**Hand-over after customer visit: miniature air gripper**

The customer builds small pick-and-place units and sells them through dealers. They need a double-acting pneumatic parallel gripper with two jaws and fingers fitted, 1,500 a year. Dealers must be able to change fingers and seals without disturbing the jaws.

**The work**
- Flat parts up to 3.5 mm thick and 70 g. The unit accelerates at up to 3 g; take finger friction as 0.2.
- The top of the part is plain. Underneath, only a strip 5 mm wide may be touched; features beside it stand up to 1 mm proud.
- Both jaws move equally. Total travel 4.4 mm nominal, with at least 4 mm left after play and tolerances.
- Grip 11 N at each fingertip at 6 bar.
- Contact at least 20 mm ahead of the housing.
- One stroke within 10 ms; the host throttles the exhaust.

**Air and surroundings**
- Filtered air, dry or oiled, 2 to 7 bar, from the host's 5/2 valve. Clean indoor assembly.

**Room**
- No more than 80 mm long, 24 mm off the mounting plate and 30 mm across the jaws when open.
- No more than 110 g with fingers.

**Host plate (fixed)**
- Two M3 screws, 15 mm apart across the centre line, driven from the side away from the plate. Positions below are from the line through them.
- Two M3 ports on the centre line, 7.6 mm ahead and 7.2 mm behind. Either may close the jaws.
- Two 1/8 inch dowels at the same stations as the ports, on a diagonal, each 7.5 mm off the centre line.
- Two 1/16 inch pins, 10 mm ahead, 7.6 mm apart.
- On the face away from the plate, their bracket for magnetic switches: two M2 screws, 8 mm apart, 3.8 mm behind.

---

## What the fingertips have to hold

A 70 g part under gravity plus 3 g pulls with 0.07 × 4 × 9.81 = 2.75 N. Two fingers at a friction of 0.2 need 2.75 / 0.4 = 6.9 N each, so the 11 N asked for leaves a margin of 1.6.

The harder load is tipping. The contact lies far ahead of the jaw guides, so every newton of grip also presses the jaws crosswise in their guides and costs friction. That governs the layout.

## How large the cylinder can be

The host's M3 screws pass 7.5 mm either side of the centre line, in 3.4 mm holes. A 10 mm bore leaves 7.5 − 1.7 − 5 = 0.8 mm of wall; 11 mm would leave 0.3 mm. The bore is therefore 10 mm: 78.5 mm² gives 47 N at 6 bar and 55 N at 7 bar. An 8 mm bore gives only 30 N, and in proportion about 7 N of grip.

## From one piston to two jaws

| Choice | Taken | Alternative | Why the alternative loses |
|---|---|---|---|
| Cylinder | one piston, in line with the fingers | two opposed pistons, one per jaw | needs a second piston seal and a link to keep the jaws equal |
| Jaw guide | two overlapping L-shaped jaws, each 18.6 mm long | two jaws end to end, about 8.8 mm each | tipping friction cuts the grip to about 8 N |
| Cam angle | 35° from the piston's axis | 45° | about 8 N of grip |
| | | 25° | the cam slot grows to 10.5 mm along the piston and breaks through the 10.46 mm deep jaw |

A cam driver on the rod carries one sloping rib for each jaw. The ribs slope opposite ways, so the jaws move equally. Each jaw moves 2.2 mm for 2.2 / tan 35° = 3.14 mm of piston stroke. Pushing closes the jaws, because the full piston face then does the gripping; the rod takes a sixth off the opening force.

**Grip at 6 bar**, with an assumed 9 N of seal drag and a friction of 0.15:
- Axial force per jaw: (47 − 9 − 4 in the driver's guides) / 2 = 17 N.
- Through the cam: 17 × cot(35° + 8.5°) = 18 N.
- Tipping: lever 33.6 mm on a 17.8 mm base, so 18 / (1 + 2 × 0.15 × 33.6 / 17.8) = 11 N at each fingertip.

## Carrying the twist and the tipping

The jaws push the driver's two ribs in opposite directions and try to turn it. Each rib therefore ends in a flat shoe that runs in a 3 mm guide slot in the body wall. At 7 bar, without friction, each jaw gets 55 / 2 / tan 35° = 39 N. The couple 2 × 39 × 4.2 over 13.2 mm puts 25 N on each shoe, about 4 MPa on 2.8 × 2.2 mm.

The guide slots are milled from outside through windows, which two slide-in covers close.

The jaw cover takes the tipping load in front. Beside each tang's notch a bar 1.6 mm wide keeps the full 5.1 mm depth, where the jaw's tail bears. The tang is 5.7 × 4 mm. At its first screw hole it sees 39 × 19.3 / 7.7 = 98 MPa, even if the finger gives no help.

## Fingers for a part with a bare strip

The lower finger has a pad 4 mm long and 1.2 mm high, which fits the 5 mm strip and clears features 1 mm proud. The upper face is plain. Each finger seats with a shallow pocket on its tang, with one 3/32 inch dowel and two #3-48 screws. With the jaws open there are 4.4 mm between pad and upper finger, enough to lift a finger's dowel out of the 4 mm tang.

## Air, seals and stops

There are three FKM O-rings. The two sliding ones are squeezed 10 % to keep drag low; the plug's is squeezed 20 %. At 2 bar the opening force is 66 × 0.2 = 13 N against an estimated 6 N of greased drag.

A 1.2 mm passage leads from each port into the bore. The bush's seat masks part of the front one and leaves 0.8 mm² open. Opening in 7.9 ms moves air through it at 208 / 7.9 / 0.8 = 33 m/s, so the throttles set the speed. There are no cables or hoses; air comes through the plate.

Closing ends on the part, or pad on finger. Opening ends when the piston meets the plug. The cam driver has about 0.25 mm to spare past each stop.

## Pieces at 1,500 a year

| Piece | Material | Process |
|---|---|---|
| Body | aluminium 6061-T6 | milled from bar, fine-bored, hard anodised, bore polished |
| Jaw (2) | 16MnCr5 | milled, base case-hardened and ground, tang left tough |
| Cam driver | 16MnCr5 | milled, case-hardened, ribs and shoes ground |
| Jaw cover | 42CrMo4 | milled, hardened, ground on the sliding face, blackened |
| Piston and rod | stainless 303 | turned, socket broached, rod ground |
| Rod bearing | phosphor bronze | turned |
| Bore plug | aluminium 6061-T6 | turned |
| Driver cover (2) | acetal | injection moulded |
| Fingers | tool steel O1 | milled, tips hardened and ground, blackened |
| Label | PET | die-cut |

Milling and turning from bar suit this volume. They ask for round slot ends, and for reliefs or radii where a grinding wheel runs out. Bought parts are the screws, dowels, O-rings, a DIN 472 ring and a 9 × 6 × 3 mm NdFeB ring magnet behind the piston for the switches.

## Building it, and changing seals from the rear

1. Lay the rod seal in its bush and press the bush in from the rear.
2. Hang both jaws on the driver and slide the group into the body from the front. Add the driver covers, then the jaw cover with four #4-40 screws.
3. Push the piston in from the rear and screw it into the driver with a hex key, at 0.25 N m. That puts about 0.25 / (0.2 × 0.003) = 420 N on the stud's 2.3 mm neck, or 100 MPa in tension, with torsion on top.
4. Fit plug, retaining ring and label, then the lower finger and the upper finger.

Grease goes in during assembly, so the air may be dry. For service, an M3 screw draws the plug and an M7 × 0.5 threaded tube draws the bush with its seal. Jaws and cover stay in place; how to press the bush back behind them is still open.

## Check against the brief

| Target | Verdict |
|---|---|
| 4.4 mm travel, 4 mm left | 4.4 mm met; cam play takes about 0.1 mm and the jaws' tilt 2 × 0.04 × 33.6 / 17.8 = 0.15 mm; the tolerances are to be added up against the 0.15 mm left, and the rest is to be tested |
| Equal jaw motion | met within the guides' play, by opposite ribs |
| 11 N per finger at 6 bar | to be tested; 11 N calculated, no margin |
| 70 g at 3 g | 1.6 times at 6 bar for a part centred on the pad, if the grip is confirmed; missed at 2 bar, where about 11 × (15.7 − 6) / (47 − 9) = 2.8 N is left of the 6.9 N needed. The customer must say whether the full load has to be carried below about 4.2 bar |
| Parts to 3.5 mm thick | met, opens to 4.4 mm; a part of 3.5 mm plus 1 mm features must enter from the side, along its strip |
| 5 mm strip, 1 mm features | met, 4 mm pad, 1.2 mm high |
| Contact 20 mm ahead | met, 21.2 mm at the pad's rear edge |
| Stroke in 10 ms | to be tested; 7.9 ms at 400 mm/s |
| 2 to 7 bar, dry or oiled | to be tested at 2 bar |
| 80 × 24 × 30 mm | met, 70.2 × 21 × 27.2 mm open |
| 110 g | about 90 g estimated; to be weighed |
| Host plate and bracket | hole positions met; whether the host seals the ports is to be asked |
| Magnetic switching | to be tested over 3.14 mm of magnet travel |
| Fingers and seals changed, jaws undisturbed | fingers, piston seal and plug seal met; rod seal open, since its bush must be pressed back with about 0.7 kN while the jaws cover the slot floor that rests on the anvil in first assembly; a support at the front or a lighter fit must be worked out, then tested |
| 1,500 a year | processes chosen for it; not costed |

**Weak spots**
- Grip depends on grease: at a friction of 0.25 it falls to an estimated 7 N per finger, short of the 11 N. Friction must be measured on run-in jaws before release; if it exceeds 0.15, the grease or the sliding faces must change.
- Without air there is no grip; the customer has to be asked whether a part may drop then.
- The jaw slot is open to dust.
- The wall between bore and mounting holes is only 0.8 mm.
- The ports face the plate, so the host must seal each passage or leave a window for a fitting. Its plate is fixed, so whether it does is a question for the customer.

design.py (build123d, millimetres) builds the pieces and their assembly, and ends with product, the parts list, where each made piece names the folder of its shop programs. Its other words: bodies: what moves as one, the first standing still; joins: how the copies of a body hold; joints: a tree, each at 0 in the pose drawn; flexible: thin and springy; stops: copies that meet at the end of a range; loops: pins that close a linkage; order: each copy with the way it comes from, and how far; show: about six seconds of the product at work; stands: false if it is held, hung or bolted down; mounted: what a wall, door or bench holds; along: threaded on before the wire is fixed; part_of: the larger machine; yearly: how many are made in a year; spec: the ratings, loads, sizes and flows of such a product; aside: pushed off its place meanwhile; drives: what moves each axis; tools: tool points with their payload.

FILE: design.py
"""Miniature pneumatic two-jaw parallel gripper: 10 mm bore, 35 degree cam, 4.4 mm total jaw travel.

x runs along the piston toward the rear, from the body's front face; the jaws travel along z; the ports look toward -y.
Milled pieces have their origin on the piston's axis; the others lie along their own z.
"""
import math
from collections import namedtuple

from build123d import *


TO_CLOSED, TO_OPEN = 0.4, 1.8  # over 4 in all after backlash and tolerances
JAW_TRAVEL = TO_CLOSED + TO_OPEN
CAM_ANGLE = 35  # from the piston's axis
SLOPE = math.tan(math.radians(CAM_ANGLE))
ROD_TO_CLOSED, ROD_TO_OPEN = TO_CLOSED / SLOPE, TO_OPEN / SLOPE
PLAY, END_PLAY = 0.03, 0.02  # at each sliding face: across the slots before the hard coat, and along x
RATED_BAR, MOST_BAR = 6, 7

# Socket cap screws ASME B18.3 #3-48 and #4-40 UNC, and dowels ASME B18.8.2 3/32, all 5/16 long
Screw = namedtuple("Screw", "name d pitch head_d head_h key tap_drill clear")
FINGER_SCREW = Screw("#3-48", 2.51, 0.529, 4.1, 2.5, 1.98, 2.0, 2.8)
COVER_SCREW = Screw("#4-40", 2.84, 0.635, 4.6, 2.8, 2.38, 2.25, 3.1)
DOWEL_D, DOWEL_CROWN, DOWEL_POINT = 2.38, 0.7, 0.2
SCREW_L = DOWEL_L = 7.94
M3, M3_PITCH, M3_TAP_DRILL = 3, 0.5, 2.5
M2, M2_PITCH, M2_TAP_DRILL = 2, 0.4, 1.6

# Body
BODY_L, BODY_W, BODY_H, BODY_EDGE = 39, 21, 22, 0.3
SLOT_W, SLOT_L = 11, 10.5
WINDOW_W, WINDOW_END_X = 5.5, 8.65  # the window in each side wall, and the centre of its round end
GUIDE_W, GUIDE_END_X, GUIDE_FLOOR_Y = 3, 9.4, 5.3  # the driver's guide slot behind it
TEE_W, TEE_T, TEE_Y = 7, 1, 8.2  # T-slot for the driver cover
MOUNT_X, MOUNT_PITCH, MOUNT_D = 22.7, 15, 3.4  # ISO 273 clearance for the host's M3 screws
SEAT_W, SEAT_DEPTH = 5.7, 3.2  # for their ISO 4762 heads
PORT_XS = (15.1, 29.9)  # M3 x 0.5 air ports, reached through the host's plate: the front one opens, the rear one closes
PORT_THREAD, PORT_DRILL_DEPTH, PASSAGE_D, PASSAGE_DEPTH = 3.5, 4.3, 1.2, 5.6
LOCATOR_D = 3.2  # a slip fit for the host's 1/8 inch dowels
PIN_D, PIN_X, PIN_PITCH = 1.6, 12.7, 7.6  # for 1/16 inch locating pins
LOCATOR_DEPTH, LOCATOR_DRILL_D, LOCATOR_DRILL_DEPTH, PIN_DEPTH = 3.5, 3, 4.1, 3
# The far face stays free on the host; two M2 holes there clamp the magnetic switches' bracket over the magnet's path
BRACKET_X, BRACKET_PITCH, BRACKET_THREAD, BRACKET_DRILL_DEPTH = 26.5, 8, 3.5, 4.7
COVER_SCREW_Y, COVER_SCREW_Z = 8, 8.25
COVER_THREAD, COVER_DRILL_DEPTH = 7, 8.6

# Cylinder: each step's diameter and the x of its floor
ROD_HOLE_D = 4.2
BEARING_SEAT_D, BEARING_X = 8.5, 11.3  # H7
BORE_D, BORE_X = 10, 14.9  # H8, polished to Ra 0.2 after the hard coat
PLUG_BORE_D, PLUG_X = 12, 35.4  # wider than the seals, which pass the ring's groove without touching it
RING_GROOVE_D, RING_GROOVE_W, RING_GROOVE_X = 12.5, 1.1, 37  # DIN 472 for a 12 bore
LEAD_ANGLE, BORE_LEAD, SEAT_LEAD_IN = 20, 1.3, 0.3  # the angle of every seal's lead-in, as in ISO 3601-2
LEAD_SLOPE = math.tan(math.radians(LEAD_ANGLE))

# Jaw cover
COVER_H, COVER_T, COVER_EDGE = 21.4, 5.1, 0.2
COVER_SEAT_T, COVER_SEAT_R = 2.1, 2.7
COVER_STEP_W, COVER_STEP_H = 0.9, 0.1  # a fine step along the top and bottom edges, next to the body
NOTCH_W = 7.4
NOTCH_Z, NOTCH_R = 2.4, 2.1

# Jaw: a head that carries the tang, and a tail that runs past the other jaw's head
JAW_H, JAW_EDGE = 18.6, 0.2
JAW_CORNER = 0.3  # clears the inside corner of the body's slot
RAMP_L, RAMP_H = 0.6, 0.15  # the tail's end takes the tipping load, and rides up on the grease with these ramps
ROOT_R = 0.5  # in the inside corners of hardened pieces
JAW_FRONT_X, JAW_REAR_X = END_PLAY, SLOT_L - END_PLAY
JAW_OUTER_Y, TAIL_Y = SLOT_W / 2 - PLAY, 3
HEAD_Y = TAIL_Y - PLAY
TANG_W, TANG_TIP_X = 5.7, -19.9
TANG_T = 4
TANG_Z = JAW_H / 2 - TANG_T
HEAD_Z, HEEL_R = 4.6, 1.25  # the head's underside: fully open, it still overlaps the other jaw's tail
DOWEL_X, FINGER_SCREW_PITCH = -13.2, 8.4
DOWEL_SLIP_D, DOWEL_PRESS_D, DOWEL_MOUTH_D = DOWEL_D + 0.03, DOWEL_D - 0.02, 2.9

# Cam driver and the jaws' cam slots
RIB_W, RIB_L, RIB_TIP_Y, RIB_EDGE = 3, 5.4, 8, 0.3
SHOE_H, SHOE_Y = GUIDE_W - 2 * PLAY, 4.9  # each rib ends in a shoe with two flats of 2.8 x 2.2
DRIVER_L, DRIVER_W, DRIVER_H = 6.8, 5.9, 7
# Ribs and shoes are ground half way into their roots, so that the wheel's steps clear the cam slots' lead-ins and the body's walls
RIB_GROUND_Y, SHOE_GROUND_Y = DRIVER_W / 2 + ROOT_R / 2, SHOE_Y + ROOT_R / 2
DRIVER_PILOT_D, DRIVER_PILOT_DEPTH = 4, 1  # at both ends, so the driver works either way round
CAM_X, CAM_Z = SLOT_L / 2, (TO_CLOSED - TO_OPEN) / 2  # the slot's middle, which the rib passes at half stroke
CAM_W, CAM_L, CAM_EDGE = RIB_W + 0.04, 9.9, 0.5  # the rib can run 0.25 past each stop
DRIVER_X = CAM_X + CAM_Z / SLOPE

# Piston and rod, along z from the rod's shoulder
PISTON_X = DRIVER_X + DRIVER_L / 2 - DRIVER_PILOT_DEPTH
ROD_D, ROD_L = 3.96, 12.3
STUD_L, STUD_EDGE, RELIEF_D, RELIEF_W = 5.5, 0.4, 2.3, 1.3
ROD_TIP_D, ROD_RELIEF_D, ROD_RELIEF_W = 3.5, 3.6, 0.9  # the tip is smaller than the fitted seal's bore
ROD_LEAD = (ROD_D - ROD_TIP_D) / 2 / LEAD_SLOPE
PISTON_D, PISTON_L, PISTON_EDGE = 9.7, 5.2, 0.3  # rod bearing and driver guide it, and only its seal touches the bore
PISTON_GROOVE_D, GROOVE_W = 7.3, 2  # 10 % squeeze
SPIGOT_D, SPIGOT_L = 5.94, 3.2
PISTON_KEY, PISTON_KEY_DEPTH, KEY_PILOT_D, KEY_PILOT_DEPTH = 2.5, 2.5, 2.55, 3.3
PISTON_REAR = ROD_L + PISTON_L
PISTON_END = PISTON_REAR + SPIGOT_L
PISTON_GROOVE_Z = ROD_L + PISTON_L / 2
MAGNET_D, MAGNET_BORE, MAGNET_L, MAGNET_EDGE = 9, 6, 3, 0.15  # for magnetic switches on the far face

# Rod bearing, along z from its front: a closed bush that carries the rod seal in an open gland.
# The air presses the seal on the seat's floor as well, so that it also shuts the joint round the bush.
BEARING_D, BEARING_BORE, BEARING_EDGE = BEARING_SEAT_D + 0.03, 4, 0.3  # pressing closes the bore by 0.01
BEARING_SEAT_L, BEARING_L, BEARING_LEAD = BORE_X - BEARING_X, 6.6, 0.5
GLAND_D, GLAND_L, GLAND_LEAD = 6.65, 1.7, 0.4  # 10 % squeeze
NOSE_D, NOSE_PITCH, NOSE_RELIEF_D, NOSE_RELIEF_W = 7, 0.5, 6.2, 1.3  # M7 x 0.5: a threaded tube draws bush and seal out

# Bore plug, along z from its front: it seals in the cylinder, and its flange lies between the shoulder and the ring
PLUG_D, PLUG_L, PLUG_EDGE = 9.92, 6.2, 0.3
PLUG_FLANGE_D, PLUG_FLANGE_T, PLUG_FLANGE_EDGE = 11.9, 1.5, 0.2  # its end play lets the ring snap fully into the groove
PLUG_GROOVE_D, PLUG_GROOVE_Z, PLUG_NOSE_D = 7.6, 1.9, 6  # 20 % squeeze
PULLER_THREAD, PULLER_DRILL_DEPTH = 3, 4.2  # an M3 screw draws the plug out
RING_T, RING_BAND, RING_TAPER, RING_GAP_ANGLE = 1, 1.7, 0.4, 60  # DIN 472 12 x 1 as fitted
RING_LUG_D, RING_LUG_R, RING_HOLE_D = 3.2, 4.4, 1.5
RING_X = RING_GROOVE_X + RING_GROOVE_W - RING_T
PLUG_FACE_X = RING_X - PLUG_L  # the plug lies against the ring, just clear of its shoulder
PLUG_NOSE_L = PLUG_FACE_X - (PISTON_X + PISTON_END + ROD_TO_OPEN)  # its end is the stop for opening
ROD_SEAL, PISTON_SEAL, PLUG_SEAL = (3.8, 1.5), (7, 1.5), (7.5, 1.5)  # bore x cord

# Driver cover, along z from its inner face
INSERT_PLAY = 0.1
INSERT_T, INSERT_FLANGE_T = BODY_W / 2 - TEE_Y - INSERT_PLAY, TEE_T - 2 * INSERT_PLAY
INSERT_WALL = 1.4
GATE_FLAT = 0.6  # off the flange's round end: room in the T-slot for a gate vestige of 0.5
GATE_X = WINDOW_END_X + TEE_W / 2 - INSERT_PLAY - GATE_FLAT

# Fingers
FINGER_TIP_X, FINGER_REAR_X, FINGER_W, FINGER_EDGE = -31.2, -6, 10, 0.2
FINGER_INNER_Z, FINGER_OUTER_Z, FINGER_CORNER_R = 1, 6.7, 0.4
UPPER_BEVEL, LOWER_BEVEL, NOSE_EDGE = 3.2, 2.6, 0.3
POCKET_W, POCKET_END_X, POCKET_R = TANG_W + 0.1, -22.3, 1.9  # it ends in two round lobes
POCKET_FLARE = 0.3
PAD_SETBACK, PAD_L = 0.9, 4
PAD_H = 2 * (FINGER_INNER_Z - TO_CLOSED)  # it meets the upper finger when the jaws are closed

# Label, left blank
LABEL_L, LABEL_W, LABEL_R, LABEL_T, LABEL_X = 27, 13.8, 1.2, 0.1, 25.2

# Hole patterns
COVER_SCREWS = [(y * COVER_SCREW_Y, z * COVER_SCREW_Z) for y, z in ((-1, 1), (1, 1), (1, -1), (-1, -1))]
MOUNTS = [(MOUNT_X, side * MOUNT_PITCH / 2) for side in (1, -1)]
PORTS = [(x, 0) for x in PORT_XS]
LOCATORS = [(PORT_XS[0], -MOUNT_PITCH / 2), (PORT_XS[1], MOUNT_PITCH / 2)]
PIN_HOLES = [(PIN_X, side * PIN_PITCH / 2) for side in (1, -1)]
BRACKET_HOLES = [(BRACKET_X, side * BRACKET_PITCH / 2) for side in (1, -1)]
FINGER_SCREW_XS = [DOWEL_X + side * FINGER_SCREW_PITCH / 2 for side in (1, -1)]

OVERALL_H = JAW_H + 2 * FINGER_SCREW.head_h
AXIS_Z = OVERALL_H / 2  # the lower finger's screws reach down to z = 0


def side_plane(y):
    """The plane at y, with x and z as its sketch axes; it looks toward -y."""
    return Plane.XZ.offset(-y)


def face_edges(part, axis, end):
    """The outline of a part's first (0) or last (-1) flat face along an axis."""
    return ShapeList(edge for face in part.faces().filter_by(axis).group_by(axis)[end] for edge in face.outer_wire().edges())


def make_body():
    with BuildPart() as body:
        with Locations((BODY_L / 2, 0, 0)):
            Box(BODY_L, BODY_W, BODY_H)
        with Locations((SLOT_L / 2, 0, 0)):
            Box(SLOT_L, SLOT_W, BODY_H, mode=Mode.SUBTRACT)
        chamfer([edge for axis in (Axis.X, Axis.Y) for end in (0, -1) for edge in face_edges(body, axis, end)], BODY_EDGE)

        # Cylinder: rod hole, bearing seat, bore with a lead-in for the piston's and the plug's seals, plug bore and ring groove
        ring_end = RING_GROOVE_X + RING_GROOVE_W
        with BuildSketch():
            Polygon((SLOT_L, 0), (SLOT_L, ROD_HOLE_D / 2), (BEARING_X, ROD_HOLE_D / 2), (BEARING_X, BEARING_SEAT_D / 2),
                    (BORE_X - SEAT_LEAD_IN, BEARING_SEAT_D / 2), (BORE_X, BEARING_SEAT_D / 2 + SEAT_LEAD_IN),
                    (BORE_X, BORE_D / 2), (PLUG_X - BORE_LEAD, BORE_D / 2), (PLUG_X, BORE_D / 2 + BORE_LEAD * LEAD_SLOPE),
                    (PLUG_X, PLUG_BORE_D / 2), (RING_GROOVE_X, PLUG_BORE_D / 2),
                    (RING_GROOVE_X, RING_GROOVE_D / 2), (ring_end, RING_GROOVE_D / 2), (ring_end, PLUG_BORE_D / 2),
                    (BODY_L - BODY_EDGE, PLUG_BORE_D / 2), (BODY_L, PLUG_BORE_D / 2 + BODY_EDGE), (BODY_L, 0), align=None)
        revolve(axis=Axis.X, mode=Mode.SUBTRACT)

        # In each side wall: the slot that guides the driver, and the T-slot and window for its cover
        for side in (-1, 1):
            for width, end, y, depth in ((GUIDE_W, GUIDE_END_X, GUIDE_FLOOR_Y, TEE_Y - GUIDE_FLOOR_Y),
                                         (TEE_W, WINDOW_END_X, TEE_Y, TEE_T), (WINDOW_W, WINDOW_END_X, TEE_Y, BODY_W / 2 - TEE_Y)):
                with BuildSketch(side_plane(side * y)):
                    SlotCenterPoint((0, 0), (end, 0), width)
                extrude(amount=-side * depth, mode=Mode.SUBTRACT)

        # Seats for the heads of the mounting screws, open to the edges
        with BuildSketch(side_plane(BODY_W / 2)):
            for x, z in MOUNTS:
                SlotCenterPoint((x, math.copysign(BODY_H / 2, z)), (x, z), SEAT_W)
        extrude(amount=SEAT_DEPTH, mode=Mode.SUBTRACT)

        # Tapped holes for the switch bracket
        with Locations(Plane.ZX.offset(BODY_W / 2)), Locations(*[(z, x) for x, z in BRACKET_HOLES]):
            CounterBoreHole(M2_TAP_DRILL / 2, M2 / 2, BRACKET_THREAD, BRACKET_DRILL_DEPTH)

        # Port face
        with Locations(side_plane(-BODY_W / 2)):
            with Locations(*MOUNTS):
                CounterSinkHole(MOUNT_D / 2, MOUNT_D / 2 + 0.1, BODY_W, 90)
            with Locations(*LOCATORS):
                CounterBoreHole(LOCATOR_DRILL_D / 2, LOCATOR_D / 2, LOCATOR_DEPTH, LOCATOR_DRILL_DEPTH)
            with Locations(*PIN_HOLES):
                Hole(PIN_D / 2, PIN_DEPTH)
            with Locations(*PORTS):
                CounterBoreHole(M3_TAP_DRILL / 2, M3 / 2, PORT_THREAD, PORT_DRILL_DEPTH)
                Hole(PASSAGE_D / 2, PASSAGE_DEPTH)

        # Tapped holes for the cover
        with Locations(Plane.ZY), Locations(*[(z, y) for y, z in COVER_SCREWS]):
            CounterBoreHole(COVER_SCREW.tap_drill / 2, COVER_SCREW.d / 2, COVER_THREAD, COVER_DRILL_DEPTH)
    return body.part


def make_jaw_cover():
    with BuildPart() as cover:
        with BuildSketch(Plane.YZ):
            Rectangle(BODY_W, COVER_H)
            with GridLocations(0, COVER_H, 1, 2):
                RectangleRounded(NOTCH_W, COVER_H - 2 * NOTCH_Z, NOTCH_R, mode=Mode.SUBTRACT)
        extrude(amount=-COVER_T)
        # Open seats for the screws' heads, and the fine steps
        with BuildSketch(Plane.YZ.offset(-COVER_T)):
            with GridLocations(BODY_W, COVER_H, 2, 2):
                RectangleRounded(BODY_W - 2 * (COVER_SCREW_Y - COVER_SEAT_R), COVER_H - 2 * (COVER_SCREW_Z - COVER_SEAT_R), COVER_SEAT_R)
        extrude(amount=COVER_T - COVER_SEAT_T, mode=Mode.SUBTRACT)
        with Locations((0, 0, COVER_H / 2), (0, 0, -COVER_H / 2)):
            Box(2 * COVER_STEP_W, BODY_W, 2 * COVER_STEP_H, mode=Mode.SUBTRACT)
        chamfer(face_edges(cover, Axis.X, 0) + face_edges(cover, Axis.X, -1), COVER_EDGE)
        with Locations(Plane.YZ), Locations(*COVER_SCREWS):
            Hole(COVER_SCREW.clear / 2, COVER_T)
    return cover.part


def make_jaw():
    with BuildPart() as jaw:
        # Head and tail: an L that slides in the body's slot
        with BuildSketch(Plane.YZ.offset(JAW_FRONT_X)) as section:
            Polygon((-JAW_OUTER_Y, -JAW_H / 2), (-TAIL_Y, -JAW_H / 2), (-TAIL_Y, HEAD_Z), (HEAD_Y, HEAD_Z),
                    (HEAD_Y, JAW_H / 2), (-JAW_OUTER_Y, JAW_H / 2), align=None)
            fillet(section.vertices().sort_by_distance((-TAIL_Y, HEAD_Z))[0], ROOT_R)
        extrude(amount=JAW_REAR_X - JAW_FRONT_X)
        chamfer(face_edges(jaw, Axis.X, -1).sort_by(Axis.Y)[0], JAW_CORNER)
        # Tang, flush with the head's top; its underside is relieved up to a round heel
        with BuildSketch(Plane.XY.offset(HEAD_Z)) as plan:
            Polygon((TANG_TIP_X, -TANG_W / 2), (JAW_FRONT_X, -TANG_W / 2), (JAW_FRONT_X, -JAW_OUTER_Y), (CAM_X, -JAW_OUTER_Y),
                    (CAM_X, TANG_W / 2), (TANG_TIP_X, TANG_W / 2), align=None)
            fillet(plan.vertices().sort_by_distance((JAW_FRONT_X, -TANG_W / 2))[0], ROOT_R)
        extrude(amount=JAW_H / 2 - HEAD_Z)
        with BuildSketch(side_plane(0)):
            with Locations((JAW_FRONT_X, TANG_Z)):
                RectangleRounded(-2 * TANG_TIP_X, JAW_H, HEEL_R, align=Align.MAX)
        extrude(amount=SLOT_W / 2, both=True, mode=Mode.SUBTRACT)
        chamfer(face_edges(jaw, Axis.Z, -1) + face_edges(jaw, Axis.Z, 0).filter_by(Axis.X), JAW_EDGE)
        # Ramps at the tail's end, toward the cover and toward the slot's floor
        with BuildSketch(side_plane(0)):
            for x, inward in ((JAW_FRONT_X, 1), (JAW_REAR_X, -1)):
                Polygon(*[(x, -JAW_H / 2), (x + inward * RAMP_H, -JAW_H / 2), (x, RAMP_L - JAW_H / 2)][::inward], align=None)
        extrude(amount=SLOT_W / 2, mode=Mode.SUBTRACT)
        # Cam slot through the tail, with a lead-in that clears the rib's root
        with BuildSketch(side_plane(-TAIL_Y)):
            with Locations((CAM_X, CAM_Z)):
                SlotOverall(CAM_L, CAM_W, rotation=-CAM_ANGLE)
        extrude(amount=JAW_OUTER_Y - TAIL_Y, mode=Mode.SUBTRACT)
        chamfer(jaw.edges(Select.LAST).group_by(Axis.Y)[-1], CAM_EDGE)
        with Locations((DOWEL_X, 0, JAW_H / 2)):
            CounterSinkHole(DOWEL_SLIP_D / 2, DOWEL_MOUTH_D / 2, TANG_T, 90)
        with Locations(*[(x, 0, JAW_H / 2) for x in FINGER_SCREW_XS]):
            Hole(FINGER_SCREW.clear / 2, TANG_T)
    return jaw.part


def make_cam_driver():
    with BuildPart() as driver:
        Box(DRIVER_L, DRIVER_W, DRIVER_H)
        # One rib for each jaw, sloping opposite ways
        for side in (-1, 1):
            with BuildSketch(side_plane(side * DRIVER_W / 2)):
                SlotOverall(RIB_L, RIB_W, rotation=side * CAM_ANGLE)
            extrude(amount=-side * (RIB_TIP_Y - DRIVER_W / 2))
        fillet([edge for face in driver.faces().filter_by(Axis.Y) for wire in face.inner_wires() for edge in wire.edges()], ROOT_R)
        # The ribs' ends are cut down to shoes, which run in the body's guide slots
        with BuildSketch(Plane.YZ):
            with GridLocations(2 * SHOE_Y + RIB_TIP_Y, SHOE_H + DRIVER_H, 2, 2):
                RectangleRounded(RIB_TIP_Y, DRIVER_H, ROOT_R)
        extrude(amount=DRIVER_L / 2, both=True, mode=Mode.SUBTRACT)
        chamfer(face_edges(driver, Axis.Y, 0) + face_edges(driver, Axis.Y, -1), RIB_EDGE)
        with Locations(Plane.YZ.offset(DRIVER_L / 2), Plane.ZY.offset(DRIVER_L / 2)):
            CounterBoreHole(M3 / 2, DRIVER_PILOT_D / 2, DRIVER_PILOT_DEPTH, DRIVER_L / 2)
    return driver.part


def make_piston():
    with BuildPart() as piston:
        e, groove = PISTON_EDGE, (PISTON_GROOVE_Z - GROOVE_W / 2, PISTON_GROOVE_Z + GROOVE_W / 2)
        with BuildSketch(Plane.XZ):
            Polygon((0, -STUD_L), (M3 / 2 - STUD_EDGE, -STUD_L), (M3 / 2, STUD_EDGE - STUD_L),
                    (M3 / 2, -RELIEF_W), (RELIEF_D / 2, -RELIEF_W), (RELIEF_D / 2, 0), (ROD_TIP_D / 2, 0), (ROD_D / 2, ROD_LEAD),
                    (ROD_D / 2, ROD_L - ROD_RELIEF_W), (ROD_RELIEF_D / 2, ROD_L - ROD_RELIEF_W), (ROD_RELIEF_D / 2, ROD_L),
                    (PISTON_D / 2 - e, ROD_L), (PISTON_D / 2, ROD_L + e),
                    (PISTON_D / 2, groove[0]), (PISTON_GROOVE_D / 2, groove[0]), (PISTON_GROOVE_D / 2, groove[1]), (PISTON_D / 2, groove[1]),
                    (PISTON_D / 2, PISTON_REAR - e), (PISTON_D / 2 - e, PISTON_REAR), (SPIGOT_D / 2, PISTON_REAR),
                    (SPIGOT_D / 2, PISTON_END - e), (SPIGOT_D / 2 - e, PISTON_END), (0, PISTON_END), align=None)
        revolve(axis=Axis.Z)
        # Socket for the key that screws the rod into the driver
        with Locations((0, 0, PISTON_END)):
            Hole(KEY_PILOT_D / 2, KEY_PILOT_DEPTH)
        with BuildSketch(Plane.XY.offset(PISTON_END)):
            RegularPolygon(PISTON_KEY / 2, 6, major_radius=False)
        extrude(amount=-PISTON_KEY_DEPTH, mode=Mode.SUBTRACT)
    return piston.part


def make_rod_bearing():
    with BuildPart() as bearing:
        e, thread = BEARING_EDGE, BEARING_SEAT_L + NOSE_RELIEF_W
        with BuildSketch(Plane.XZ):
            Polygon((BEARING_D / 2 - BEARING_LEAD * LEAD_SLOPE, 0), (BEARING_D / 2, BEARING_LEAD), (BEARING_D / 2, BEARING_SEAT_L),
                    (NOSE_RELIEF_D / 2, BEARING_SEAT_L), (NOSE_RELIEF_D / 2, thread), (NOSE_D / 2, thread),
                    (NOSE_D / 2, BEARING_L - e), (NOSE_D / 2 - e, BEARING_L),
                    (BEARING_BORE / 2 + e, BEARING_L), (BEARING_BORE / 2, BEARING_L - e), (BEARING_BORE / 2, GLAND_L),
                    (GLAND_D / 2, GLAND_L), (GLAND_D / 2, GLAND_LEAD), (GLAND_D / 2 + GLAND_LEAD * LEAD_SLOPE, 0), align=None)
        revolve(axis=Axis.Z)
    return bearing.part


def make_bore_plug():
    with BuildPart() as plug:
        e, groove = PLUG_EDGE, (PLUG_GROOVE_Z - GROOVE_W / 2, PLUG_GROOVE_Z + GROOVE_W / 2)
        flange = PLUG_L - PLUG_FLANGE_T
        with BuildSketch(Plane.XZ):
            Polygon((0, -PLUG_NOSE_L), (PLUG_NOSE_D / 2 - e, -PLUG_NOSE_L), (PLUG_NOSE_D / 2, e - PLUG_NOSE_L), (PLUG_NOSE_D / 2, 0),
                    (PLUG_D / 2 - e, 0), (PLUG_D / 2, e),
                    (PLUG_D / 2, groove[0]), (PLUG_GROOVE_D / 2, groove[0]), (PLUG_GROOVE_D / 2, groove[1]), (PLUG_D / 2, groove[1]),
                    (PLUG_D / 2, flange), (PLUG_FLANGE_D / 2 - PLUG_FLANGE_EDGE, flange), (PLUG_FLANGE_D / 2, flange + PLUG_FLANGE_EDGE),
                    (PLUG_FLANGE_D / 2, PLUG_L), (0, PLUG_L), align=None)
        revolve(axis=Axis.Z)
        with Locations((0, 0, PLUG_L)):
            CounterBoreHole(M3_TAP_DRILL / 2, M3 / 2, PULLER_THREAD, PULLER_DRILL_DEPTH)
    return plug.part


def make_driver_cover():
    with BuildPart() as insert:
        for width, height in ((TEE_W, INSERT_FLANGE_T), (WINDOW_W, INSERT_T)):
            with BuildSketch():
                SlotCenterPoint((0, 0), (WINDOW_END_X, 0), width - 2 * INSERT_PLAY)
            extrude(amount=height)
        split(bisect_by=Plane.YZ.offset(INSERT_PLAY))
        # A flat on the flange's round end takes the gate
        split(bisect_by=Plane.YZ.offset(GATE_X), keep=Keep.BOTTOM)
        # Cored from the inside to an even wall
        hollow = WINDOW_W - 2 * (INSERT_PLAY + INSERT_WALL)
        with BuildSketch():
            SlotCenterPoint(((WINDOW_END_X + WINDOW_W / 2) / 2, 0), (WINDOW_END_X, 0), hollow)
        extrude(amount=INSERT_T - INSERT_WALL, mode=Mode.SUBTRACT)
    return insert.part


def finger(side, bevel, pad):
    """The finger above (side 1) or below (side -1) the axis, with or without a gripping pad."""
    outer, inner = Plane.XY.offset(side * FINGER_OUTER_Z), Plane.XY.offset(side * FINGER_INNER_Z)
    with BuildPart() as part:
        with BuildSketch(outer) as outline:
            with Locations(((FINGER_TIP_X + FINGER_REAR_X) / 2, 0)):
                Rectangle(FINGER_REAR_X - FINGER_TIP_X, FINGER_W)
            chamfer(outline.vertices().group_by(Axis.X)[0].sort_by(Axis.Y)[-1], bevel)
            fillet(outline.vertices(), FINGER_CORNER_R)
        extrude(amount=side * (FINGER_INNER_Z - FINGER_OUTER_Z))
        chamfer(face_edges(part, Axis.Z, -1 if side > 0 else 0), FINGER_EDGE)
        if pad:
            with BuildSketch(inner):
                with Locations((FINGER_TIP_X + PAD_SETBACK + PAD_L / 2, 0)):
                    Rectangle(PAD_L, FINGER_W)
                add(outline.sketch_local, mode=Mode.INTERSECT)
            extrude(amount=-side * PAD_H)
        else:
            chamfer(face_edges(part, Axis.Z, 0 if side > 0 else -1), NOSE_EDGE)
        # Pocket for the tang, open to the rear with a flared mouth
        with BuildSketch(outer):
            with Locations((FINGER_REAR_X, 0)):
                with GridLocations(0, POCKET_W - 2 * POCKET_R, 1, 2):
                    SlotOverall(2 * (FINGER_REAR_X - POCKET_END_X), 2 * POCKET_R)
                RegularPolygon(POCKET_W / 2 + POCKET_FLARE, 4)
        extrude(amount=side * (TANG_Z - FINGER_OUTER_Z), mode=Mode.SUBTRACT)
        with Locations(*[(x, 0) for x in FINGER_SCREW_XS]):
            Hole(FINGER_SCREW.d / 2)
        with Locations((DOWEL_X, 0)):
            Hole(DOWEL_PRESS_D / 2)
    return part.part


def make_upper_finger():
    return finger(1, UPPER_BEVEL, pad=False)


def make_lower_finger():
    return finger(-1, LOWER_BEVEL, pad=True)


def make_label():
    with BuildPart() as label:
        with BuildSketch():
            RectangleRounded(LABEL_L, LABEL_W, LABEL_R)
        extrude(amount=LABEL_T)
    return label.part


def make_screw(size):
    with BuildPart() as screw:
        Cylinder(size.head_d / 2, size.head_h, align=(Align.CENTER, Align.CENTER, Align.MIN))
        fillet(face_edges(screw, Axis.Z, -1), size.d / 10)
        Cylinder(size.d / 2, SCREW_L, align=(Align.CENTER, Align.CENTER, Align.MAX))
        chamfer(face_edges(screw, Axis.Z, 0), size.pitch / 2)
        with BuildSketch(Plane.XY.offset(size.head_h)):
            RegularPolygon(size.key / 2, 6, major_radius=False)
        extrude(amount=-0.6 * size.head_h, mode=Mode.SUBTRACT)
    return screw.part


def make_dowel():
    with BuildPart() as dowel:
        Cylinder(DOWEL_D / 2, DOWEL_L, align=(Align.CENTER, Align.CENTER, Align.MAX))
        fillet(face_edges(dowel, Axis.Z, -1), DOWEL_CROWN)
        chamfer(face_edges(dowel, Axis.Z, 0), DOWEL_POINT)
    return dowel.part


def make_seal(bore, cord):
    with BuildPart() as seal:
        Torus((bore + cord) / 2, cord / 2)
    return seal.part


def make_magnet():
    with BuildPart() as magnet:
        with BuildSketch():
            Circle(MAGNET_D / 2)
            Circle(MAGNET_BORE / 2, mode=Mode.SUBTRACT)
        extrude(amount=MAGNET_L)
        chamfer(magnet.edges().filter_by(GeomType.CIRCLE), MAGNET_EDGE)
    return magnet.part


def make_retaining_ring():
    with BuildPart() as ring:
        gap = RING_GROOVE_D * math.tan(math.radians(RING_GAP_ANGLE / 2))
        with BuildSketch():
            Circle(RING_GROOVE_D / 2)
            with Locations((RING_TAPER, 0)):
                Circle(RING_GROOVE_D / 2 - RING_BAND + RING_TAPER, mode=Mode.SUBTRACT)
            Polygon((0, 0), (RING_GROOVE_D, -gap), (RING_GROOVE_D, gap), align=None, mode=Mode.SUBTRACT)
            with PolarLocations(RING_LUG_R, 2, -RING_GAP_ANGLE / 2, RING_GAP_ANGLE, endpoint=True):
                Circle(RING_LUG_D / 2)
                Circle(RING_HOLE_D / 2, mode=Mode.SUBTRACT)
        extrude(amount=RING_T)
    return ring.part


if __name__ == "__main__":
    axis = Pos(0, 0, AXIS_Z)
    jaws = [axis, axis * Rot(180, 0, 0)]

    def on_axis(x):
        """The place of a round piece on the piston's axis, with its z toward the rear."""
        return axis * Pos(x, 0, 0) * Rot(0, 90, 0)

    jaw, driver_cover, dowel = make_jaw(), make_driver_cover(), make_dowel()
    cover_screw, finger_screw = make_screw(COVER_SCREW), make_screw(FINGER_SCREW)
    piston_seal = make_seal((PISTON_GROOVE_D + BORE_D) / 2 - PISTON_SEAL[1], PISTON_SEAL[1])  # as stretched between groove and bore
    assembly = Compound(children=[
        axis * make_body(),  # Body-1
        axis * make_jaw_cover(),  # Jaw cover-1
        *[axis * Pos(-COVER_SEAT_T, y, z) * Rot(0, -90, 0) * cover_screw for y, z in COVER_SCREWS],  # Cover screw
        *[place * Pos(0, -TEE_Y - INSERT_PLAY, 0) * Rot(90, 0, 0) * driver_cover for place in jaws],  # Driver cover
        axis * Pos(LABEL_X, 0, BODY_H / 2) * make_label(),  # Label-1
        on_axis(BEARING_X + GLAND_L / 2) * make_seal(*ROD_SEAL),  # Rod seal-1
        on_axis(BEARING_X) * make_rod_bearing(),  # Rod bearing-1
        on_axis(PLUG_FACE_X) * make_bore_plug(),  # Bore plug-1
        on_axis(PLUG_FACE_X + PLUG_GROOVE_Z) * make_seal(*PLUG_SEAL),  # Plug seal-1
        on_axis(RING_X) * make_retaining_ring(),  # Retaining ring-1
        on_axis(PISTON_X) * make_piston(),  # Piston-1
        on_axis(PISTON_X + PISTON_GROOVE_Z) * piston_seal,  # Piston seal-1
        on_axis(PISTON_X + PISTON_REAR) * make_magnet(),  # Magnet-1
        axis * Pos(DRIVER_X, 0, 0) * make_cam_driver(),  # Cam driver-1
        *[place * jaw for place in jaws],  # Jaw
        axis * make_upper_finger(),  # Upper finger-1
        axis * make_lower_finger(),  # Lower finger-1
        *[place * Pos(x, 0, JAW_H / 2) * finger_screw for place in jaws for x in FINGER_SCREW_XS],  # Finger screw
        *[place * Pos(DOWEL_X, 0, JAW_H / 2) * dowel for place in jaws],  # Dowel
    ])


def bought_screw(size):
    # ASTM A574 alloy steel
    return {"bought": f"socket cap screw ASME B18.3 {size.name} UNC x 5/16", "material": "alloy steel 42CrMo4", "finish": "blackened steel",
            "threads": [{"male": True, "d": size.d, "pitch": size.pitch, "from": [0, 0, 0], "to": [0, 0, -SCREW_L]}]}


PUSH = math.pi / 4 * BORE_D ** 2 / 10  # newtons for each bar, closing
GRIP = 11  # newtons at each fingertip at the rated pressure, with 9 N of seal drag and a friction of 0.15 in the greased cam and guides
GRIP_X = FINGER_TIP_X + PAD_SETBACK + PAD_L / 2
LIFT = TANG_T + 0.1  # takes a finger's dowel out of the tang
PISTON = ["Piston-1", "Piston seal-1", "Magnet-1", "Cam driver-1"]
UPPER_JAW = ["Jaw-1", "Upper finger-1", "Finger screw-1", "Finger screw-2", "Dowel-1"]
LOWER_JAW = ["Jaw-2", "Lower finger-1", "Finger screw-3", "Finger screw-4", "Dowel-2"]
OPENED = {"Jaw-1": [0, 0, TO_OPEN], **dict.fromkeys(LOWER_JAW, [0, 0, -TO_OPEN]), **dict.fromkeys(PISTON, [ROD_TO_OPEN, 0, 0])}

product = {
    "name": "Miniature pneumatic parallel gripper",
    "yearly": 1500,
    "pieces": {
        "Body": {"folder": "body", "material": "aluminium 6061-T6", "finish": "#2f2e25 hard anodised aluminium"},
        "Jaw cover": {"folder": "jaw_cover", "material": "alloy steel 42CrMo4", "finish": "blackened steel"},
        "Jaw": {"folder": "jaw", "material": "case-hardening steel 16MnCr5", "finish": "steel"},
        "Cam driver": {"folder": "cam_driver", "material": "case-hardening steel 16MnCr5", "finish": "steel",
                       "threads": [{"male": False, "d": M3, "pitch": M3_PITCH, "from": [DRIVER_L / 2 - DRIVER_PILOT_DEPTH, 0, 0], "to": [DRIVER_PILOT_DEPTH - DRIVER_L / 2, 0, 0]}]},
        "Piston": {"folder": "piston", "material": "stainless steel 303", "finish": "stainless steel",
                   "threads": [{"male": True, "d": M3, "pitch": M3_PITCH, "from": [0, 0, -RELIEF_W], "to": [0, 0, -STUD_L]}]},
        "Rod bearing": {"folder": "rod_bearing", "material": "phosphor bronze", "finish": "bronze"},
        "Bore plug": {"folder": "bore_plug", "material": "aluminium 6061-T6", "finish": "aluminium"},
        "Driver cover": {"folder": "driver_cover", "material": "acetal (POM)", "finish": "#1c2224 plastic"},
        "Upper finger": {"folder": "upper_finger", "material": "tool steel O1", "finish": "blackened steel"},
        "Lower finger": {"folder": "lower_finger", "material": "tool steel O1", "finish": "blackened steel"},
        "Label": {"folder": "label", "material": "PET", "finish": "#f2f1e6 plastic"},
        "Cover screw": bought_screw(COVER_SCREW),
        "Finger screw": bought_screw(FINGER_SCREW),
        "Dowel": {"bought": "hardened dowel pin ASME B18.8.2 3/32 x 5/16", "material": "bearing steel 100Cr6", "finish": "steel", "grams": 0.27},
        "Rod seal": {"bought": "ORING {}x{}".format(*ROD_SEAL), "material": "rubber FKM"},
        "Piston seal": {"bought": "ORING {}x{}".format(*PISTON_SEAL), "material": "rubber FKM"},
        "Plug seal": {"bought": "ORING {}x{}".format(*PLUG_SEAL), "material": "rubber FKM"},
        "Magnet": {"bought": f"NdFeB ring magnet {MAGNET_D} x {MAGNET_BORE} x {MAGNET_L}, nickel plated", "material": "NdFeB", "finish": "nickel", "grams": 0.8},
        "Retaining ring": {"bought": "internal retaining ring (circlip) DIN 472 12 x 1", "material": "spring steel", "finish": "blackened steel", "grams": 0.37, "flexible": True},
    },
    "bodies": {
        "frame": ["Body-1"],
        "piston": PISTON,
        "upper jaw": UPPER_JAW,
        "lower jaw": LOWER_JAW,
    },
    "joins": [
        ["Rod bearing-1", "Body-1", "press"],
        ["Retaining ring-1", "Body-1", "snap"],  # 13 across when free; set into its groove with pliers
        ["Magnet-1", "Piston-1", "glue"],
        ["Label-1", "Body-1", "glue"],
        ["Dowel-1", "Upper finger-1", "press"],
        ["Dowel-2", "Lower finger-1", "press"],
        ["Piston-1", "Cam driver-1", "glue"],
        *[[f"Cover screw-{k}", "Body-1", "glue"] for k in (1, 2, 3, 4)],
        *[[f"Finger screw-{k}", "Upper finger-1" if k < 3 else "Lower finger-1", "glue"] for k in (1, 2, 3, 4)],
    ],
    "joints": [
        {"name": "piston", "type": "slide", "on": "frame", "moves": "piston", "at": [PISTON_X + PISTON_GROOVE_Z, 0, AXIS_Z], "axis": [1, 0, 0], "range": [-ROD_TO_CLOSED, ROD_TO_OPEN]},
        {"name": "upper jaw", "type": "slide", "on": "frame", "moves": "upper jaw", "at": [CAM_X, 0, AXIS_Z], "axis": [0, 0, 1], "range": [-TO_CLOSED, TO_OPEN]},
        {"name": "lower jaw", "type": "slide", "on": "frame", "moves": "lower jaw", "at": [CAM_X, 0, AXIS_Z], "axis": [0, 0, -1], "range": [-TO_CLOSED, TO_OPEN]},
    ],
    "loops": [
        {"type": "slot", "between": [name, "piston"], "at": [DRIVER_X, side * (TAIL_Y + JAW_OUTER_Y) / 2, AXIS_Z], "axis": [0, 1, 0], "along": [1, 0, side * SLOPE]}
        for name, side in (("upper jaw", -1), ("lower jaw", 1))
    ],
    "stops": [
        {"joint": "piston", "at": -ROD_TO_CLOSED, "between": ["Upper finger-1", "Lower finger-1"]},
        {"joint": "piston", "at": ROD_TO_OPEN, "between": ["Piston-1", "Bore plug-1"]},
    ],
    # Supply: filtered air, dry or oiled, at 2 to 7 bar from the host's 5/2 valve. The rear port closes the jaws, the front port opens them.
    # Nothing is electric: the magnetic switches and their bracket are accessories, wired to the host.
    # The host's exhaust throttles set the speed. The forces are those of closing; the rod takes a sixth off them in opening
    "drives": [{"joint": "piston", "by": ["Body-1", "Piston-1"], "rated": round(PUSH * RATED_BAR), "peak": round(PUSH * MOST_BAR), "speed": 400}],
    "tools": [{"on": "Lower finger-1", "at": [GRIP_X, 0, AXIS_Z + PAD_H - FINGER_INNER_Z], "payload_kg": 0.07}],
    # Greased for life as it is put together: seals, rod and bore with PTFE grease NLGI 1, cam and guides with lithium EP grease NLGI 2
    "order": [
        {"put": ["Body-1"]},
        {"group": "rod bearing", "steps": [
            {"put": ["Rod bearing-1"]},
            {"put": ["Rod seal-1"], "from": [-1, 0, 0], "travel": 6}]},  # seal, gland and bore greased
        {"put": ["@rod bearing"], "from": [1, 0, 0], "travel": 32},  # pressed home with about 0.7 kN, the jaw slot's floor on an anvil
        {"group": "jaws", "steps": [
            {"put": ["Cam driver-1"]},  # ribs, shoes and sides greased
            {"put": ["Jaw-1"], "from": [0, -1, 0], "travel": 15},  # both cam slots packed with grease
            {"put": ["Jaw-2"], "from": [0, 1, 0], "travel": 15}]},
        {"put": ["@jaws"], "from": [-1, 0, 0], "travel": 15},  # jaw slot, guide slots and the jaws' sliding faces greased
        {"put": ["Driver cover-1", "Driver cover-2"], "from": [-1, 0, 0], "travel": 15},
        {"put": ["Jaw cover-1"], "from": [-1, 0, 0], "travel": 25},  # its ground face greased
        {"put": [f"Cover screw-{k}" for k in (1, 2, 3, 4)], "from": [-1, 0, 0], "travel": 30},  # 0.8 N m
        {"group": "piston", "steps": [
            {"put": ["Piston-1"]},
            {"put": ["Piston seal-1"], "from": [1, 0, 0], "travel": 10},  # greased
            {"put": ["Magnet-1"], "from": [1, 0, 0], "travel": 8}]},
        {"put": ["@piston"], "from": [1, 0, 0], "travel": 40},  # rod and bore greased; the stud is screwed into the driver, to 0.25 N m
        {"group": "plug", "steps": [
            {"put": ["Bore plug-1"]},
            {"put": ["Plug seal-1"], "from": [-1, 0, 0], "travel": 8}]},  # greased
        {"put": ["@plug"], "from": [1, 0, 0], "travel": 14},
        {"put": ["Retaining ring-1"], "from": [1, 0, 0], "travel": 6},
        {"put": ["Label-1"], "from": [0, 0, 1], "travel": 8},
        {"group": "lower finger", "steps": [
            {"put": ["Lower finger-1"]},
            {"put": ["Dowel-2"], "from": [0, 0, -1], "travel": 8}]},
        {"put": ["@lower finger"], "path": [[0, 0, LIFT], [-18, 0, 0]]},
        {"put": ["Finger screw-3", "Finger screw-4"], "from": [0, 0, -1], "travel": 12},  # 0.5 N m, as the upper ones
        {"group": "upper finger", "steps": [
            {"put": ["Upper finger-1"]},
            {"put": ["Dowel-1"], "from": [0, 0, 1], "travel": 8}]},
        {"put": ["@upper finger"], "path": [[0, 0, TO_OPEN - LIFT], [-18, 0, 0]], "aside": OPENED},  # with the jaws fully open
        {"put": ["Finger screw-1", "Finger screw-2"], "from": [0, 0, 1], "travel": 12},
    ],
    "show": [
        {"move": {"piston": ROD_TO_OPEN}, "seconds": 1},
        {"move": {"piston": -ROD_TO_CLOSED}, "seconds": 1},
        {"move": {"piston": ROD_TO_OPEN}, "seconds": 1},
        {"move": {"piston": -ROD_TO_CLOSED}, "seconds": 1},
        {"move": {"piston": ROD_TO_OPEN}, "seconds": 1},
        {"move": {"piston": 0}, "seconds": 1},
    ],
    "stands": False,
    "mounted": ["Body-1"],
    "part_of": "pick-and-place unit",
    "spec": {
        "size": [BODY_L - FINGER_TIP_X, BODY_W, OVERALL_H],
        "grams": 90,
        "mates": [["Body-1", "M3"]],
        # Each jaw has half of the piston's force
        "work": [{"drive": "piston", "by": "fluid", "out": name, "travel": JAW_TRAVEL, "newtons": GRIP, "rated": round(PUSH * RATED_BAR) / 2} for name in ("upper jaw", "lower jaw")],
        "loads": [{"in": "Body-1", "bar": MOST_BAR},
                  {"on": "Upper finger-1", "newtons": PUSH * MOST_BAR / 2 / SLOPE, "way": [0, 0, 1], "at": [GRIP_X, 0, AXIS_Z + FINGER_INNER_Z]},
                  {"on": "Lower finger-1", "newtons": PUSH * MOST_BAR / 2 / SLOPE, "way": [0, 0, -1], "at": [GRIP_X, 0, AXIS_Z + PAD_H - FINGER_INNER_Z]}],
        # Each port fills and vents one closed chamber; "out" is that chamber's far side
        "flows": [{"of": "air", "bar": RATED_BAR, "in": [port, 0.5 - BODY_W / 2, AXIS_Z], "out": [chamber, (BORE_D + NOSE_D) / 4, AXIS_Z], "bore": 1}
                  for port, chamber in zip(PORT_XS, (BORE_X + 1, PLUG_FACE_X - 2))],
    },
}
